We sell kits that enclose the aisle between two rows of server racks to keep hot and cold air apart.
We need the end frame: a portal that closes one end of the aisle, carries the roof's end and holds double sliding doors.

1. 600 frames a year; works cost at most 260 euros, fasteners included.
2. The aisle is 1,200 mm wide. The frame's top is level with our roof panels, 2,427 ±2 mm above the floor. Depth along the aisle: at most 160 mm over everything.
3. Doorway: 900 mm clear at every height, 1,900 mm headroom, no threshold. Above it, closed to the roof with no gap over 3 mm.
4. Roof beams hook onto the outer sides, 1,332 mm apart, 500 N a side. Their studs (shank 8, head 16 mm) come in two columns 45 mm apart, at 1,984, 2,116, 2,248 and 2,380 mm; M8 locking screws follow in the same columns, every 66 mm from 2,027 to 2,357 mm. Riser panels need M8 threads front and back, 1,212 mm apart, at the stud heights.
5. The door track takes eight M6 screws at 1,996 mm, at 39, 95, 474 and 530 mm either side of the middle. Two leaves, 620 wide and 25 mm thick, 300 N each with track, slide aside past the frame. They hang 34 mm in front of the track's seat, 12 mm off the floor, and must not swing. Sag under the track: at most 1 mm.
6. It withstands 250 N sideways at the top, 250 N on a leaf's bottom edge and a 1,000 N tread on any floor fitting. Floors are out by up to 1.5 mm at each foot.
7. At most 50 kg; packs up to 2.7 m long and 500 mm wide; two people erect it with hand tools and M8 floor anchors.
8. Dry indoor air, dark finish. Every metal part bonded within 0.1 ohm to an M6 earth point.
9. Our shop cuts, bends, machines, welds and coats steel and plastics; suppliers offer castings, extrusions, mouldings and standard hardware.

**Design reasoning**

**What the doors do to the frame**

The doors settle more than the roof does. Together they weigh 600 N and hang 34 mm in front of the track's seat. The worst moment for one corner is one leaf open and the other closed. The open leaf's centre is then about 310 mm outside the post's inner face, and that corner takes about 450 N while the other takes 150 N. Because the leaves hang forward, they also twist whatever carries the track.

That twist rules out an open folded channel as the crossbar. Three 80 mm walls in 1.8 mm sheet have a torsion constant of 240 × 1.8³ / 3 = 467 mm⁴. Half the door twist, 22 N m over half the span, would turn it by 0.35 rad. A closed tube of the same size is about 1,800 times stiffer, so I use tube.

The beams choose the size. Two stud columns 45 mm apart, with 17 mm entry holes for 16 mm heads, need 62 mm of flat wall. A 70 mm tube with 5 mm corners has 60 mm; an 80 mm tube has 70 mm. Slotted aluminium profile would take any hole pattern, but about 7.2 m of it at this size would use up most of the 260 euros. I take S235 square tube for posts and crossbars alike, one stock size. With a 3 mm wall the tube alone weighs 51 kg; with 1.8 mm it weighs 31 kg.

The posts' outer walls are 1,332 mm apart, so the posts stand 1,172 mm apart inside. With all 600 N at midspan, the lower crossbar sags 600 × 1,172³ / (48 × 210,000 × 554,000) = 0.17 mm.

**Corners without braces**

A welded portal is 1,332 mm wide and does not fit the pack, so the frame is screwed together. The corners then have to resist the sideways push. Half of 250 N at each foot, 1.95 m below the lower crossbar, makes 244 N m per post. Knee braces would cost headroom. A single crossbar on screwed angles fails, because even a 5 mm angle yields at about 51 N m across its screw holes.

So I use two crossbars, 390 mm apart, with a sheet skin on each face. Bars on brackets alone would lean over like a parallelogram; the skins hold them square and also close the space above the doorway. The post's moment becomes a force of 125 × 2,386 / 390 = 765 N at the lower crossbar. The skins are 1.2 mm DC01, 4.8 kg each; in 2 mm the frame would pass 50 kg. Each has a folded top edge that hangs on the top crossbar, and the same piece fits either face. The posts stop at 2,425 mm, 0.8 mm below this flange.

Each crossbar end lies on a 5 mm angle screwed to the post. If the lower angles' legs hung down, they would reach 1,881 mm, below the headroom. They therefore rise inside the crossbar, whose underside is notched to drop over them. A notch on top lets an offset driver reach their screws. The upper legs hang down inside the header, so the top crossbar needs no notches.

With 450 N on the outer shelf screws, the leg sees 450 × 55.5 = 25 N m, or 115 MPa across its holes. In 3 mm it would yield.

**Fixings in a closed tube**

A 1.8 mm wall holds fewer than two M6 threads, and nobody can reach inside with a spanner. I use hexagonal blind rivet nuts, which cannot spin: 70 in M6 and 44 in M8. The tubes are sawn, and their holes milled with relieved corners so that the sharp nut bodies enter. The nuts go into bare steel before powder coating, with threads plugged. Brackets then bear on the nut heads, 0.5 mm off the wall.

Toothed washers on masked pads under the bracket screws, and under two screws of each skin, carry the earth bond. An M6 screw at the back of each post's foot takes the lead.

The skins' sides and bottom edges screw to 2 mm angles with pressed-in M6 nuts. All sheet parts are laser cut and bent, which needs no tooling of their own at 600 frames a year. Dry air makes powder on plain steel enough.

**At the floor**

A floor track would be a threshold, so each leaf runs in a short channel in front of its post. Acetal slides dry. At 1,200 a year I machine it from plate; a mould would weigh on the price. The channel is 28 mm wide for the 25 mm leaf.

It sits on a 3 mm angle screwed to the post. A 1,000 N tread on this angle in free air would put 32 N m on its leg, far past yield. Its screw holes are therefore slots, so it can be let down until the floor carries the tread.

The sideways push tries to lift one post with 250 × 2,386 / 1,252 = 476 N. One 4 mm floor angle on each post's outer side holds it with two M8 anchors. With the anchors 27 mm from the leg's middle and 52 mm of steel between its screw holes, the leg sees 476 × 27 / (52 × 4² / 6) = 93 MPa; in 3 mm it would see 168 MPa. The foot's edge, 26 mm beyond the anchors, pries on them, so each pulls with at most (476 + 476 × 27 / 26) / 2 = 485 N, which is little for an M8 anchor in concrete. Struts along the aisle would break the 160 mm depth, so the frame does not stand by itself.

**Order of assembly**

Top plugs, brackets and guides go on the posts first, and the skins' bottom angles on the lower crossbar. With the posts lying 1,172 mm apart, the crossbars are slid towards the feet onto their shelves and screwed from the foot side. The posts are drawn against the bar ends, the diagonals matched and the screws tightened. The skins follow. Only then do two people raise the frame, prop it, shim its feet, anchor it and let the door angles down.

**Check against the brief**

- Cost: not costed, so the 260 euros stay open; the works cost, fasteners and props included, must be worked out before release. One tube size, interchangeable posts and skins, and no moulds serve it.
- Top at 2,427 mm: drawn so, but not shown within ±2 mm; 0.5 mm of slack in the bracket holes and a floor 1.5 mm out would use it all up, with nothing left for the tolerances of tubes and holes. These must be added up, and the upper corner angles set to a gauge on the posts before their screws are tightened. Depth: met, about 140 mm from guide to rear screw heads.
- Clear width: met, 1,128 mm between the door guides and 1,172 mm above them. The guides' inner ends, 21 mm high, are a trip edge that reaches 22 mm inside each post. This hazard stays open: they need ramps that leave the leaves' path free; these aren't in the model yet. Floor angles inside the doorway would leave 1,061 mm and add their feet and anchors to trip on, so the posts have outer ones only.
- Headroom: met, 1,945 mm under the corner screws. A 2,000 mm rack does not pass upright and must go in first.
- No threshold: met. Gaps above the doorway: met, 0.5 mm along the skins and about 2 mm at their lower corners. Open post tops would leak air, and a plug with a rim does not fit in the 0.8 mm under the skins' flange. So a foam plug, cut 78 mm square, is squeezed flush into each post's 76.4 mm opening. It is 15 mm deep and ends above the keyholes, which begin 21 mm down. Unused holes in the posts would leak too: at most 40 M8 threads, 16 keyholes and, beside the earth screw at the back of each foot, one M6 thread. The kit has 58 adhesive patches for them, 25 × 40 mm, which cover a keyhole of 17 × 28 mm.
- Riser and track fixings: met, drawn at the brief's places. Beam fixings: heights and columns met, but the nut heads put the beams' seats 1,333 mm apart, 1 mm too far. The buyer must say whether the beams and their studs' necks allow that; otherwise these nuts must sit flush. Roof load: met; even one stud with all 500 N bears at 35 MPa.
- Track sag: to be tested. The crossbar itself bends under 0.2 mm with the doors open or closed, but its end shelves add to that.
- Door load at the corners: to be tested. The forward hang adds up to 34 N m of twist at one end, which would bring a 4 mm shelf close to yield if the skins give no help. The corner angles are therefore 5 mm thick: at most 235 × (4 / 5)² = 150 MPa. The doors must be propped before a skin comes off.
- Sideways push: to be tested. The posts reach only about 25 MPa, but squareness depends on screws clamped in clearance holes.
- Push on a leaf: not shown. Spread evenly along the 56 mm of guide that hold a closed leaf, it makes 23 MPa there and about 90 MPa in its angle, but a push at a closed leaf's free end turns the leaf against the guide's edge. That case must be worked out, and the guide lengthened or thickened if it fails. Swing: to be tested, since a closed leaf is held along only 56 mm at one end. Tread: to be tested; the guide's overhanging end reaches about 47 MPa.
- Uneven floor: met at the door angles, with 2 mm of travel each way; met at the posts with shims, since the floor angles' round holes give only 0.5 mm. For each foot the kit has two plastic shims, 0.5 + 1 = 1.5 mm. They measure 80 × 136 mm, with holes for the anchors, and lie under the post and its angle alike.
- Mass: open until the props are sized; the frame's 46.3 kg, fasteners included, and 0.1 kg of shims and patches leave 3.6 kg for them. Packs: met, 2,425 mm long and 396 mm wide at most. Two people, hand tools and M8 anchors: missed, for want of props. Until the beams are on, only props and anchors hold the frame along the aisle. Two props, bolted to the front riser threads and the floor until then, must come with the kit; at the back the racks are in their way.
- Finish: met. Earth bond: to be tested.

**To do next**

Work out the props' section, reach and end fittings for a push along the aisle at the frame's top, within the 3.6 kg left; release waits for this. The model that follows doesn't have them, nor the guides' ramps, the loose shims and the patches, which must go on the parts list by the first delivery.

design.py (build123d, millimetres) builds the pieces and their assembly, and ends with product, the parts list, where each made piece names the folder of its shop programs. Its other words: bodies: what moves as one, the first standing still; joins: how the copies of a body hold; order: each copy with the way it comes from, and how far; stands: false if it is held, hung or bolted down; mounted: what a wall, door or bench holds; set: formed after fitting; carries: the load of its use; yearly: how many are made in a year; spec: the ratings, loads, sizes and flows of such a product.

FILE: design.py
"""End frame of a hot or cold aisle: two uprights, two crossbars, two endcaps and their brackets."""
from math import sqrt

from build123d import *


# Frame
WIDTH, HEIGHT = 1332, 2427
POST_H = 2425
TUBE, TUBE_R = 80, 5
WALL = 1.8
CAP_T = 1.2  # the endcaps hang on the top crossbar by their flanges
SPAN = WIDTH - 2 * TUBE
BAR_L = SPAN - 0.5  # the crossbars butt on the posts once both are coated
LOWER_Z = 1996  # middle of the lower crossbar
TOP_Z = HEIGHT - CAP_T - TUBE / 2  # middle of the top crossbar
HEADER_Z = (LOWER_Z + TOP_Z) / 2
GAUGE = (-22.5, 22.5)  # two rows of fixings on a tube's face

# Fasteners, by thread
PITCH = {4: 0.7, 6: 1, 8: 1.25}
CLEAR = {4: 4.5, 6: 7, 8: 9}
HEX, NUT_BODY = {6: 9, 8: 11}, {6: 8.9, 8: 10.9}  # hexagonal rivet nuts: hole and body across flats
RELIEF_R, RELIEF_PAST = 1.5, 0.05  # corner reliefs let the sharp body in; its head hides them
NUT_HEAD, NUT_L, NUT_THREAD = 0.5, {6: 11, 8: 13}, {6: 6.5, 8: 8}
PAN = {6: (12, 4.6, 16), 8: (16, 6, 20)}  # ISO 7045: head, its height, shank
WASHER = {6: (11, 0.7), 8: (15, 0.8)}  # DIN 6797 A: outside, thickness; the twisted teeth are drawn flat
SUNK_D, SUNK_HEAD, SUNK_HIGH, SUNK_L = 4, 7.5, 2.2, 6  # DIN 965: thread, head, its height, length
CLINCH_HOLE, CLINCH_SHANK = 8.75, 8.7  # self-clinching nut M6
SEAT = TUBE / 2 + NUT_HEAD  # what is screwed to a tube bears on its nuts' heads

# Earth bond: all nuts are set in bare steel before the coat, and every toothed washer lies on a masked pad
BARE = {6: 12, 8: 16}  # pad under a screw's head
EARTH_PAD = 16  # bare round the nut of each post's earth screw

BEAM_TOP, BEAM_PITCH, BEAM_NUT_DROP = 2380, 132, 23
BEAM_Z = [BEAM_TOP - i * BEAM_PITCH for i in range(4)]  # where a stud rests in its keyhole
BEAM_NUT_Z = [BEAM_TOP - BEAM_NUT_DROP - i * BEAM_PITCH / 2 for i in range(6)]
KEY_EYE, KEY_SLOT, KEY_DROP, KEY_BLEND = 17, 8.5, 15, 8
PLUG_W, PLUG_H = TUBE - 2 * WALL - 0.05, 15  # closes a post's top and ends above the keyholes
RISER_X = 20
TRACK_PAIRS, TRACK_GAUGE = (-502, -67, 67, 502), 56
TRACK_X = [pair + side * TRACK_GAUGE / 2 for pair in TRACK_PAIRS for side in (-1, 1)]

# Connection bracket
JOINT_T, JOINT_W, SHELF = 5, 66, 70
JOINT_LEG = 74
SHELF_ROWS, JOINT_ROWS = (32, 58), (22, 62)  # screws in the shelf and in the leg, from the heel
LOWER_HEEL = LOWER_Z - SEAT - JOINT_T  # the lower brackets' legs rise inside their crossbar
TOP_HEEL = TOP_Z - SEAT  # the upper ones' legs hang down in the header

# Notches in the ends of the lower crossbar: length, width
DROP_NOTCH = (12, JOINT_W + 2)  # underneath: it drops over the bracket's leg and screw heads
TOOL_NOTCH = (45, 56)  # on top: an offset driver reaches those screws
NOTCH_R = 3

# Endcaps and their brackets
CAP_H, CAP_PITCH = 396, 334
CAP_W = SPAN + 2 * TUBE_R  # it laps the posts' round corners
CAP_FLANGE = 38
CAP_HOLE, CAP_SIDE_HOLE, CAP_SLOT = 7.5, 9, 11.5  # top, sides, bottom: they take up the frame's tolerances
CAP_X = [(i - 1.5) * CAP_PITCH for i in range(4)]
CAP_SIDE = (-55, 55)
CAP_INSET = 19.5  # from a bracket's back to its clinch nuts
RAIL_T, RAIL_LEG, RAIL_FOOT = 2, 30, 34
SILL_L, SILL_HOLES = 1060, (-450, 0, 450)
JAMB_L, JAMB_HOLES = 150, (-40, 40)  # it leaves room to lift the lower crossbar out

# Feet
FOOT_T, CORNER = 3, 4
FLOOR_T, FLOOR_W, FLOOR_LEG, FLOOR_FOOT = 4, 70, 40, 55
FLOOR_Y, FLOOR_SCREW_Z = (-20, 20), 24
ANCHOR_D, ANCHOR_X = 10, 29  # for M8 floor anchors
DOOR_W, DOOR_LEG, DOOR_SCREW_Z = 66, 50, 34
DOOR_SLOT = 10  # lets the bracket down onto an uneven floor, which then bears a tread
GUIDE_L, GUIDE_W, GUIDE_H, GUIDE_WALL, GUIDE_FLOOR = 152, 36, 18, 4, 4
GUIDE_OUT, GUIDE_SCREWS = 34, (-41, 41)  # a patch locks them; 0.3 N m over its drag, which the acetal bears
GUIDE_SHIFT = 14  # each guide sits outward of its post, on its own pair of holes
GUIDE_HOLES = sorted(y + shift for y in GUIDE_SCREWS for shift in (-GUIDE_SHIFT, GUIDE_SHIFT))
GUIDE_SINK, GUIDE_CHAMFER = 8, 2
HEAD_DROP = 0.5  # the DIN 965 heads lie under the running face, in recessed countersinks
GUIDE_RECESS = HEAD_DROP + SUNK_HIGH - (GUIDE_SINK - SUNK_D) / 2
PAD_L = GUIDE_L - 2 * GUIDE_SHIFT  # the door bracket's foot under the guide


def grid(xs, ys):
    return [(x, y) for x in xs for y in ys]


# The walls of a tube, seen from outside
FRONT, INNER, TOP = (plane.offset(TUBE / 2) for plane in (Plane.XZ, Plane.YZ, Plane.XY))
BACK = Plane((0, TUBE / 2, 0), x_dir=(-1, 0, 0), z_dir=(0, 1, 0))
OUTER = Plane((-TUBE / 2, 0, 0), x_dir=(0, -1, 0), z_dir=(-1, 0, 0))
BOTTOM = Plane((0, 0, -TUBE / 2), x_dir=(1, 0, 0), z_dir=(0, 0, -1))

# Rivet nuts of each tube: wall, thread, places
POST_NUTS = [
    (OUTER, 8, grid(GAUGE, BEAM_NUT_Z)),
    (FRONT, 8, grid([RISER_X], BEAM_Z)),
    (BACK, 8, grid([-RISER_X], BEAM_Z)),  # one upright serves left and right
    (OUTER, 8, grid(FLOOR_Y, [FLOOR_SCREW_Z])),
    *[(wall, 6, grid(GAUGE, [DOOR_SCREW_Z])) for wall in (FRONT, BACK)],
    (INNER, 6, grid(GAUGE, [z for row in JOINT_ROWS for z in (LOWER_HEEL + row, TOP_HEEL - row)])),
    (INNER, 6, grid(GAUGE, [HEADER_Z + up for up in JAMB_HOLES])),
]
BAR_SCREWS = grid([side * (SPAN / 2 - NUT_HEAD - row) for side in (-1, 1) for row in SHELF_ROWS], GAUGE)
LOWER_NUTS = [
    (BOTTOM, 6, BAR_SCREWS),
    (FRONT, 6, grid(TRACK_X, [0])),
    (TOP, 6, grid(SILL_HOLES, GAUGE)),
]
TOP_NUTS = [(BOTTOM, 6, BAR_SCREWS), *[(wall, 6, grid(CAP_X, [0])) for wall in (FRONT, BACK)]]
KEYHOLES = grid(GAUGE, BEAM_Z)
NOTCHES = [(BOTTOM, *DROP_NOTCH), (TOP, *TOOL_NOTCH)]
EARTH = [(GAUGE[0], DOOR_SCREW_Z)]  # one of the free nuts at the back of each post

# Holes of the bent pieces: (y, z) in the leg, (x, y) in the foot
JOINT_LEG_HOLES = grid(GAUGE, JOINT_ROWS)
JOINT_FOOT_HOLES = grid(SHELF_ROWS, GAUGE)
FLOOR_LEG_HOLES, ANCHORS = grid(FLOOR_Y, [FLOOR_SCREW_Z]), grid([ANCHOR_X], FLOOR_Y)
DOOR_LEG_HOLES = grid(GAUGE, [DOOR_SCREW_Z])
DOOR_TAPS = grid([GUIDE_OUT], GUIDE_SCREWS)
SILL_LEG_HOLES, SILL_CLINCH = grid(SILL_HOLES, [SEAT - GAUGE[1]]), grid([CAP_INSET], CAP_X)
JAMB_LEG_HOLES, JAMB_CLINCH = grid(JAMB_HOLES, [SEAT - GAUGE[1]]), grid([CAP_INSET], CAP_SIDE)
CAP_SIDE_X = SPAN / 2 - NUT_HEAD - CAP_INSET
CAP_TOP = grid([HEIGHT - TOP_Z], CAP_X)
CAP_SIDES = grid([HEIGHT - HEADER_Z + down for down in CAP_SIDE], [-CAP_SIDE_X, CAP_SIDE_X])
CAP_BOTTOM = grid([HEIGHT - (LOWER_Z + SEAT + CAP_INSET)], CAP_X)
CAP_BONDS = [CAP_TOP[0], CAP_TOP[-1]]  # toothed washers here earth the endcap


def hexagon(flats, corner=0):
    with BuildSketch() as outline:
        RegularPolygon(flats / 2, 6, major_radius=False, rotation=30)
        if corner:
            fillet(outline.vertices(), corner)
    return outline.sketch


def relief_centre(flats):
    return flats / sqrt(3) + RELIEF_PAST - RELIEF_R


def nut_hole(flats):
    with BuildSketch() as outline:
        add(hexagon(flats))
        with PolarLocations(relief_centre(flats), 6, start_angle=30):
            Circle(RELIEF_R)
    return outline.sketch


def keyhole():
    with BuildSketch() as outline:
        SlotCenterPoint((0, KEY_DROP / 2), (0, 0), KEY_SLOT)
        with Locations((0, KEY_DROP)):
            Circle(KEY_EYE / 2)
        fillet(outline.vertices().filter_by_position(Axis.Y, 1, KEY_DROP - 1), KEY_BLEND)
    return outline.sketch


def tube(start, length, nuts):
    """Square tube with hexagonal holes for its rivet nuts."""
    with BuildPart() as bar:
        with BuildSketch(start):
            RectangleRounded(TUBE, TUBE, TUBE_R)
            RectangleRounded(TUBE - 2 * WALL, TUBE - 2 * WALL, TUBE_R - WALL, mode=Mode.SUBTRACT)
        extrude(amount=length)
        for wall, thread, places in nuts:
            hole = nut_hole(HEX[thread])
            with BuildSketch(wall), Locations(*places):
                add(hole)
            extrude(amount=-WALL, mode=Mode.SUBTRACT)
    return bar.part


def angle(t, width, leg, foot, corner, leg_holes=(), foot_holes=(), foot_d=CLEAR[6], leg_d=CLEAR[6]):
    """Sheet bent at a radius of t: the leg's back lies on x = 0, the foot's underside on z = 0."""
    with BuildPart() as sheet:
        with BuildSketch(Plane.XZ) as section:
            Polygon((0, 0), (foot, 0), (foot, t), (t, t), (t, leg), (0, leg), align=None)
            fillet(section.vertices().sort_by_distance((t, t))[0], t)
            fillet(section.vertices().sort_by_distance((0, 0))[0], 2 * t)
        extrude(amount=width / 2, both=True)
        fillet(sheet.edges().filter_by(Axis.Z).group_by(Axis.X)[-1], corner)
        fillet(sheet.edges().filter_by(Axis.X).group_by(Axis.Z)[-1], corner)
        for plane, places, d in (Plane.YZ, leg_holes, leg_d), (Plane.XY, foot_holes, foot_d):
            if places:
                with BuildSketch(plane), Locations(*places):
                    Circle(d / 2)
                extrude(amount=t, mode=Mode.SUBTRACT)
    return sheet.part


def make_upright():
    hole = keyhole()
    with BuildPart() as upright:
        add(tube(Plane.XY, POST_H, POST_NUTS))
        with BuildSketch(OUTER), Locations(*KEYHOLES):
            add(hole)
        extrude(amount=-WALL, mode=Mode.SUBTRACT)
    return upright.part


def make_lower_crossbar():
    with BuildPart() as bar:
        add(tube(Plane.YZ.offset(-BAR_L / 2), BAR_L, LOWER_NUTS))
        for wall, length, width in NOTCHES:
            with BuildSketch(wall), GridLocations(BAR_L, 0, 2, 1):
                RectangleRounded(2 * length, width, NOTCH_R)
            extrude(amount=-WALL, mode=Mode.SUBTRACT)
    return bar.part


def make_top_crossbar():
    return tube(Plane.YZ.offset(-BAR_L / 2), BAR_L, TOP_NUTS)


def make_post_plug():
    """As fitted: the foam is cut 78 mm square and squeezed into the post."""
    with BuildPart() as plug:
        with BuildSketch():
            RectangleRounded(PLUG_W, PLUG_W, TUBE_R - WALL)
        extrude(amount=PLUG_H)
    return plug.part


def make_connection_bracket():
    return angle(JOINT_T, JOINT_W, JOINT_LEG, SHELF, CORNER, JOINT_LEG_HOLES, JOINT_FOOT_HOLES)


def make_endcap():
    with BuildPart() as cap:
        add(angle(CAP_T, CAP_W, CAP_FLANGE, CAP_H, CAP_T, foot_holes=CAP_TOP, foot_d=CAP_HOLE))
        with BuildSketch():
            with Locations(*CAP_SIDES):
                Circle(CAP_SIDE_HOLE / 2)
            with Locations(*CAP_BOTTOM):
                SlotOverall(CAP_SLOT, CAP_HOLE)
        extrude(amount=CAP_T, mode=Mode.SUBTRACT)
    return cap.part


def make_horizontal_bracket():
    return angle(RAIL_T, SILL_L, RAIL_LEG, RAIL_FOOT, CORNER, SILL_LEG_HOLES, SILL_CLINCH, CLINCH_HOLE)


def make_vertical_bracket():
    return angle(RAIL_T, JAMB_L, RAIL_LEG, RAIL_FOOT, CORNER, JAMB_LEG_HOLES, JAMB_CLINCH, CLINCH_HOLE)


def make_floor_bracket():
    return angle(FLOOR_T, FLOOR_W, FLOOR_LEG, FLOOR_FOOT, CORNER, FLOOR_LEG_HOLES, ANCHORS, ANCHOR_D, CLEAR[8])


def make_door_bracket():
    with BuildPart() as bracket:
        add(angle(FOOT_T, DOOR_W, DOOR_LEG, GUIDE_OUT, CORNER))
        with BuildSketch(), Locations((GUIDE_OUT, 0)):
            RectangleRounded(GUIDE_W, PAD_L, CORNER)
        extrude(amount=FOOT_T)
        corners = bracket.edges().filter_by(Axis.Z)
        fillet([corners.sort_by_distance((GUIDE_OUT - GUIDE_W / 2, y, 0))[0] for y in (-DOOR_W / 2, DOOR_W / 2)], FOOT_T)
        with BuildSketch(Plane.YZ), Locations(*DOOR_LEG_HOLES):
            SlotOverall(DOOR_SLOT, CLEAR[6], rotation=90)
        extrude(amount=FOOT_T, mode=Mode.SUBTRACT)
        with Locations(*DOOR_TAPS):  # tapped M4
            Hole(SUNK_D / 2)
    return bracket.part


def make_door_guide():
    with BuildPart() as guide:
        with BuildSketch(Plane.YZ):
            Rectangle(GUIDE_W, GUIDE_H, align=(Align.CENTER, Align.MIN))
            with Locations((0, GUIDE_FLOOR)):
                Rectangle(GUIDE_W - 2 * GUIDE_WALL, GUIDE_H, align=(Align.CENTER, Align.MIN), mode=Mode.SUBTRACT)
        extrude(amount=GUIDE_L / 2, both=True)
        chamfer(guide.edges().filter_by(Axis.Y).group_by(Axis.Z)[-1], GUIDE_CHAMFER)
        with Locations(*[(x, 0, GUIDE_FLOOR - GUIDE_RECESS) for x in GUIDE_HOLES]):
            CounterSinkHole(CLEAR[SUNK_D] / 2, GUIDE_SINK / 2, counter_sink_angle=90)
    return guide.part


def make_rivet_nut(d):
    """As set: the thin neck has folded into a collar behind the tube's wall."""
    head, body = hexagon(HEX[d] + 1, 0.5), hexagon(NUT_BODY[d])
    neck = hexagon(9, 0.6) if d == 8 else Circle(7.2 / 2)
    with BuildPart() as nut:
        extrude(head, NUT_HEAD)
        extrude(body, -NUT_L[d])
        with BuildSketch(Plane.XY.offset(-WALL)):
            Circle(HEX[d] / 2 + 1.6)
        extrude(amount=-1.5)
        Hole(d / 2)
        with BuildSketch(Plane.XY.offset(NUT_THREAD[d] - NUT_L[d])):
            add(neck)
        extrude(amount=NUT_L[d], mode=Mode.SUBTRACT)
    return nut.part


def make_clinch_nut():
    with BuildPart() as nut:
        Cylinder(11 / 2, 4, align=(Align.CENTER, Align.CENTER, Align.MIN))
        Cylinder(CLINCH_SHANK / 2, 0.9, align=(Align.CENTER, Align.CENTER, Align.MAX))
        Hole(6 / 2)
    return nut.part


def cross_recess(d, top):
    with BuildPart() as recess:
        for plane in Plane.XZ, Plane.YZ:
            with BuildSketch(plane):
                Polygon((-0.55 * d, top), (-0.2 * d, top - d / 2), (0.2 * d, top - d / 2), (0.55 * d, top), align=None)
            extrude(amount=d / 10, both=True)
    return recess.part


def make_pan_screw(d):
    head, high, length = PAN[d]
    with BuildPart() as screw:
        Cylinder(head / 2, high, align=(Align.CENTER, Align.CENTER, Align.MIN))
        fillet(screw.edges().sort_by(Axis.Z)[-1], 0.55 * high)
        Cylinder(d / 2, length, align=(Align.CENTER, Align.CENTER, Align.MAX))
        chamfer(screw.edges().sort_by(Axis.Z)[0], 0.6)
        add(cross_recess(d, high), mode=Mode.SUBTRACT)
    return screw.part


def make_guide_screw():
    with BuildPart() as screw:
        with BuildSketch(Plane.XZ):
            Polygon((0, 0), (0, -SUNK_L), (SUNK_D / 2, -SUNK_L), (SUNK_D / 2, -SUNK_HIGH),
                    (SUNK_HEAD / 2, (SUNK_HEAD - SUNK_D) / 2 - SUNK_HIGH), (SUNK_HEAD / 2, 0), align=None)
        revolve(axis=Axis.Z)
        add(cross_recess(SUNK_D, 0), mode=Mode.SUBTRACT)
    return screw.part


def make_toothed_washer(d):
    outside, thick = WASHER[d]
    with BuildPart() as washer:
        with BuildSketch():
            Circle(outside / 2)
            Circle(d / 2 + 0.2, mode=Mode.SUBTRACT)
            with PolarLocations(outside / 2, 8):
                Rectangle(d / 3, d / 4, mode=Mode.SUBTRACT)
        extrude(amount=thick)
    return washer.part


# Where the made pieces stand; but for the door brackets and guides, the frame is the same turned half round
HALVES = (Rot(0, 0, 0), Rot(0, 0, 180))
POSTS = [half * Pos(-(WIDTH - TUBE) / 2, 0, 0) for half in HALVES]
LOWER_BAR, TOP_BAR = Pos(0, 0, LOWER_Z), Pos(0, 0, TOP_Z)
JOINTS = [post * Pos(SEAT, 0, z) * Rot(flip, 0, 0) for post in POSTS for z, flip in ((LOWER_HEEL, 0), (TOP_HEEL, 180))]
JAMBS = [post * Pos(SEAT, -side * SEAT, HEADER_Z) * Rot(-side * 90, 0, 0) for post in POSTS for side in (1, -1)]
FLOORS = [post * HALVES[1] * Pos(SEAT, 0, 0) for post in POSTS]  # outside the doorway only
PLUGS = [post * Pos(0, 0, POST_H - PLUG_H) for post in POSTS]
SILLS = [half * Plane((0, -SEAT, LOWER_Z + SEAT), x_dir=(0, 0, 1), z_dir=(0, 1, 0)).location for half in HALVES]
CAPS = [half * Plane((0, -SEAT - CAP_T, HEIGHT), x_dir=(0, 0, -1), z_dir=(0, 1, 0)).location for half in HALVES]
DOORS = [Pos(post.position.X, -SEAT, 0) * Rot(0, 0, -90) for post in POSTS]
GUIDES = [door * Pos(GUIDE_OUT, side * GUIDE_SHIFT, FOOT_T) * Rot(0, 0, 90) for door, side in zip(DOORS, (-1, 1))]

# Fasteners: for each piece, the copy that it is put on and its place, with z the way it comes from
FASTENERS = {}


def fasten(piece, copy, face, places):
    FASTENERS.setdefault(piece, []).extend((copy, face * Pos(*place)) for place in places)


def screw_down(d, copy, face, places):
    fasten(f"Toothed washer M{d}", copy, face, places)
    fasten(f"Screw M{d}", copy, face * Pos(0, 0, WASHER[d][1]), places)


TUBES = {"Upright-1": (POSTS[0], POST_NUTS), "Upright-2": (POSTS[1], POST_NUTS),
         "Lower crossbar-1": (LOWER_BAR, LOWER_NUTS), "Top crossbar-1": (TOP_BAR, TOP_NUTS)}
for copy, (at, nuts) in TUBES.items():
    for wall, d, places in nuts:
        fasten(f"Rivet nut M{d}", copy, at * wall.location, places)
for piece, copies, t, d, holes, clinch in (
        ("Connection bracket", JOINTS, JOINT_T, 6, JOINT_LEG_HOLES, []),
        ("Vertical bracket", JAMBS, RAIL_T, 6, JAMB_LEG_HOLES, JAMB_CLINCH),
        ("Horizontal bracket", SILLS, RAIL_T, 6, SILL_LEG_HOLES, SILL_CLINCH),
        ("Floor bracket", FLOORS, FLOOR_T, 8, FLOOR_LEG_HOLES, []),
        ("Door bracket", DOORS, FOOT_T, 6, DOOR_LEG_HOLES, [])):
    for i, at in enumerate(copies, 1):
        screw_down(d, f"{piece}-{i}", at * Plane.YZ.offset(t).location, holes)
        fasten("Clinch nut", f"{piece}-{i}", at * Pos(0, 0, t), clinch)
for copy, at in ("Lower crossbar-1", LOWER_BAR), ("Top crossbar-1", TOP_BAR):
    screw_down(6, copy, at * BOTTOM.offset(NUT_HEAD + JOINT_T).location, BAR_SCREWS)
for i in 0, 1:
    outside = CAPS[i] * Rot(180, 0, 0)
    screw_down(6, f"Endcap-{i + 1}", outside, CAP_BONDS)
    fasten("Screw M6", f"Endcap-{i + 1}", outside, CAP_TOP[1:-1] + CAP_SIDES + CAP_BOTTOM)
    screw_down(6, f"Upright-{i + 1}", Pos(POSTS[i].position) * BACK.offset(NUT_HEAD).location, EARTH)  # takes the earth lead
    fasten("Guide screw", f"Door guide-{i + 1}", DOORS[i] * Pos(0, 0, FOOT_T + GUIDE_FLOOR - HEAD_DROP), DOOR_TAPS)


def placed(shape, places):
    return [at * shape for at in places]


def fitted(shape, piece):
    return [at * shape for _, at in FASTENERS[piece]]


if __name__ == "__main__":
    assembly = Compound(children=[
        *placed(make_upright(), POSTS),  # Upright
        LOWER_BAR * make_lower_crossbar(),  # Lower crossbar-1
        TOP_BAR * make_top_crossbar(),  # Top crossbar-1
        *placed(make_connection_bracket(), JOINTS),  # Connection bracket
        *placed(make_vertical_bracket(), JAMBS),  # Vertical bracket
        *placed(make_horizontal_bracket(), SILLS),  # Horizontal bracket
        *placed(make_endcap(), CAPS),  # Endcap
        *placed(make_floor_bracket(), FLOORS),  # Floor bracket
        *placed(make_door_bracket(), DOORS),  # Door bracket
        *placed(make_door_guide(), GUIDES),  # Door guide
        *placed(make_post_plug(), PLUGS),  # Post plug
        *fitted(make_rivet_nut(6), "Rivet nut M6"),  # Rivet nut M6
        *fitted(make_rivet_nut(8), "Rivet nut M8"),  # Rivet nut M8
        *fitted(make_clinch_nut(), "Clinch nut"),  # Clinch nut
        *fitted(make_toothed_washer(6), "Toothed washer M6"),  # Toothed washer M6
        *fitted(make_toothed_washer(8), "Toothed washer M8"),  # Toothed washer M8
        *fitted(make_pan_screw(6), "Screw M6"),  # Screw M6
        *fitted(make_pan_screw(8), "Screw M8"),  # Screw M8
        *fitted(make_guide_screw(), "Guide screw"),  # Guide screw
    ])

NUTS = ("Rivet nut M6", "Rivet nut M8", "Clinch nut")
SCREWS = ("Toothed washer M6", "Screw M6", "Toothed washer M8", "Screw M8", "Guide screw")
PAINT = "#4e4f53 paint"  # powder coat

BLACK = "blackened steel"


def way(at, axis=(0, 0, 1)):
    return [round(v) for v in (at * Pos(*axis)).position - at.position]


def put(copy, come_from, travel=30):
    return {"put": [copy], "from": come_from, "travel": travel}


def drive(pieces, copy):
    """Steps that put a copy's fasteners in, one for each kind and side."""
    steps = {}
    for piece in pieces:
        for i, (on, at) in enumerate(FASTENERS[piece], 1):
            if on == copy:
                step = steps.setdefault((piece, *way(at)), {"put": [], "from": way(at), "travel": 22})
                step["put"].append(f"{piece}-{i}")
    return list(steps.values())


def with_nuts(copy):
    """At the factory: the nuts go into the bare piece, which is then coated with their threads plugged."""
    return {"group": copy.lower(), "steps": [{"put": [copy]}, *drive(NUTS, copy)]}


def bracket(piece, places, numbers):
    """Steps that screw brackets to their tube, with their clinch nuts already in."""
    steps = []
    for i in numbers:
        copy, come_from = f"{piece}-{i}", way(places[i - 1], (1, 0, 0))
        steps += [with_nuts(copy), put(f"@{copy.lower()}", come_from)] if drive(NUTS, copy) else [put(copy, come_from)]
        steps += drive(SCREWS, copy)
    return steps


def side(i):
    """An upright with its earth screw, its top plug, all its brackets and its door guide."""
    pair = (2 * i - 1, 2 * i)
    return [*with_nuts(f"Upright-{i}")["steps"], *drive(SCREWS, f"Upright-{i}"),
            put(f"Post plug-{i}", [0, 0, 1]), *bracket("Connection bracket", JOINTS, pair),
            *bracket("Vertical bracket", JAMBS, pair), *bracket("Floor bracket", FLOORS, [i]),
            *bracket("Door bracket", DOORS, [i]), put(f"Door guide-{i}", [0, 0, 1]), *drive(SCREWS, f"Door guide-{i}")]


def made(folder, material, finish=PAINT):
    return {"folder": folder, "material": material, "finish": finish}


def thread(male, d, start, end):
    return [{"male": male, "d": d, "pitch": PITCH[d], "from": [0, 0, start], "to": [0, 0, end]}]


product = {
    "name": "Aisle containment end frame",
    "yearly": 600,

    "pieces": {
        "Upright": made("upright", "mild steel S235"),
        "Lower crossbar": made("lower_crossbar", "mild steel S235"),
        "Top crossbar": made("top_crossbar", "mild steel S235"),
        "Connection bracket": made("connection_bracket", "mild steel S235"),
        "Vertical bracket": made("vertical_bracket", "steel DC01"),
        "Horizontal bracket": made("horizontal_bracket", "steel DC01"),
        "Endcap": made("endcap", "steel DC01"),  # the outer and the inner one are one piece
        "Floor bracket": made("floor_bracket", "mild steel S235"),
        "Door bracket": {**made("door_bracket", "mild steel S235"), "threads": [
            {"male": False, "d": SUNK_D, "pitch": PITCH[SUNK_D], "from": [x, y, FOOT_T], "to": [x, y, 0]}
            for x, y in DOOR_TAPS]},
        "Door guide": made("door_guide", "acetal (POM)", "#6e6e70 plastic"),
        "Post plug": made("post_plug", "polyethylene foam", "#4e4f53 plastic"),
        **{f"Rivet nut M{d}": {
            "bought": f"hexagonal blind rivet nut M{d}, reduced head, sheet 0.5-3, steel", "material": "steel",
            "finish": PAINT, "set": True, "threads": thread(False, d, NUT_THREAD[d] - NUT_L[d], -NUT_L[d])} for d in HEX},
        "Clinch nut": {"bought": "CLINCH M6"},
        **{f"Toothed washer M{d}": {
            "bought": f"toothed lock washer DIN 6797 A M{d}", "material": "spring steel", "finish": BLACK} for d in WASHER},
        **{f"Screw M{d}": {"bought": f"ISO7045 M{d}x{PAN[d][2]}", "finish": BLACK} for d in PAN},
        "Guide screw": {"bought": "countersunk screw DIN 965 M4x6, cross recess, with locking patch", "material": "steel",
                        "finish": BLACK, "threads": thread(True, SUNK_D, -SUNK_HIGH, -SUNK_L)},
    },
    "bodies": {"frame": []},
    "joins": [[f"{piece}-{i}", copy, "press" if piece == "Clinch nut" else "stake"]
              for piece in NUTS for i, (copy, _) in enumerate(FASTENERS[piece], 1)]
             + [[f"Post plug-{i}", f"Upright-{i}", "press"] for i in (1, 2)],
    "order": [
        *side(1),
        {"group": "right side", "steps": side(2)}, put("@right side", [1, 0, 0], 80),
        # The posts are drawn against the crossbars' ends, which sets them parallel
        {"group": "lintel", "steps": [*with_nuts("Lower crossbar-1")["steps"], *bracket("Horizontal bracket", SILLS, (1, 2))]},
        {"put": ["@lintel"], "path": [[0, 0, JOINT_LEG], [0, -2 * TUBE, 0]]}, *drive(SCREWS, "Lower crossbar-1"),
        with_nuts("Top crossbar-1"), put("@top crossbar-1", [0, 0, 1], 100), *drive(SCREWS, "Top crossbar-1"),
        # The endcaps brace the frame, and go on before it is raised
        put("Endcap-1", [0, -1, 0], 50), *drive(SCREWS, "Endcap-1"),
        put("Endcap-2", [0, 1, 0], 50), *drive(SCREWS, "Endcap-2"),
    ],
    "stands": False,  # it is propped until it is anchored and the beams tie it to the next frame
    "mounted": [f"Floor bracket-{i}" for i in (1, 2)],  # by the installer's four M8 anchors
    "carries": [{"on": ["Lower crossbar-1"], "newtons": 600},  # the doors and their track
                {"on": ["Upright-1", "Upright-2"], "newtons": 1000}],  # beams and roof, which hang in the keyholes
    "spec": {"size": [None, None, HEIGHT], "grams": 46300,
             "loads": [{"on": "Top crossbar-1", "newtons": 250, "way": [1, 0, 0]},  # a push across the aisle
                       {"on": "Lower crossbar-1", "newtons": 600, "way": [0, 0, -1],
                        "at": [0, -SEAT - GUIDE_OUT, LOWER_Z]},  # the doors hang over their guides
                       {"on": "Door guide-1", "newtons": 250, "way": [0, -1, 0]},  # a door leaf that is pushed
                       {"on": "Door guide-2", "newtons": 1000, "way": [0, 0, -1]}],  # a tread
             "mates": [["Rivet nut M8-1", "M8"],  # beams
                       ["Rivet nut M6-41", "M6"],  # door track
                       ["Rivet nut M6-3", "M6"],  # earth lead
                       ["Floor bracket-1", "holes 40"]]},  # floor anchors
}
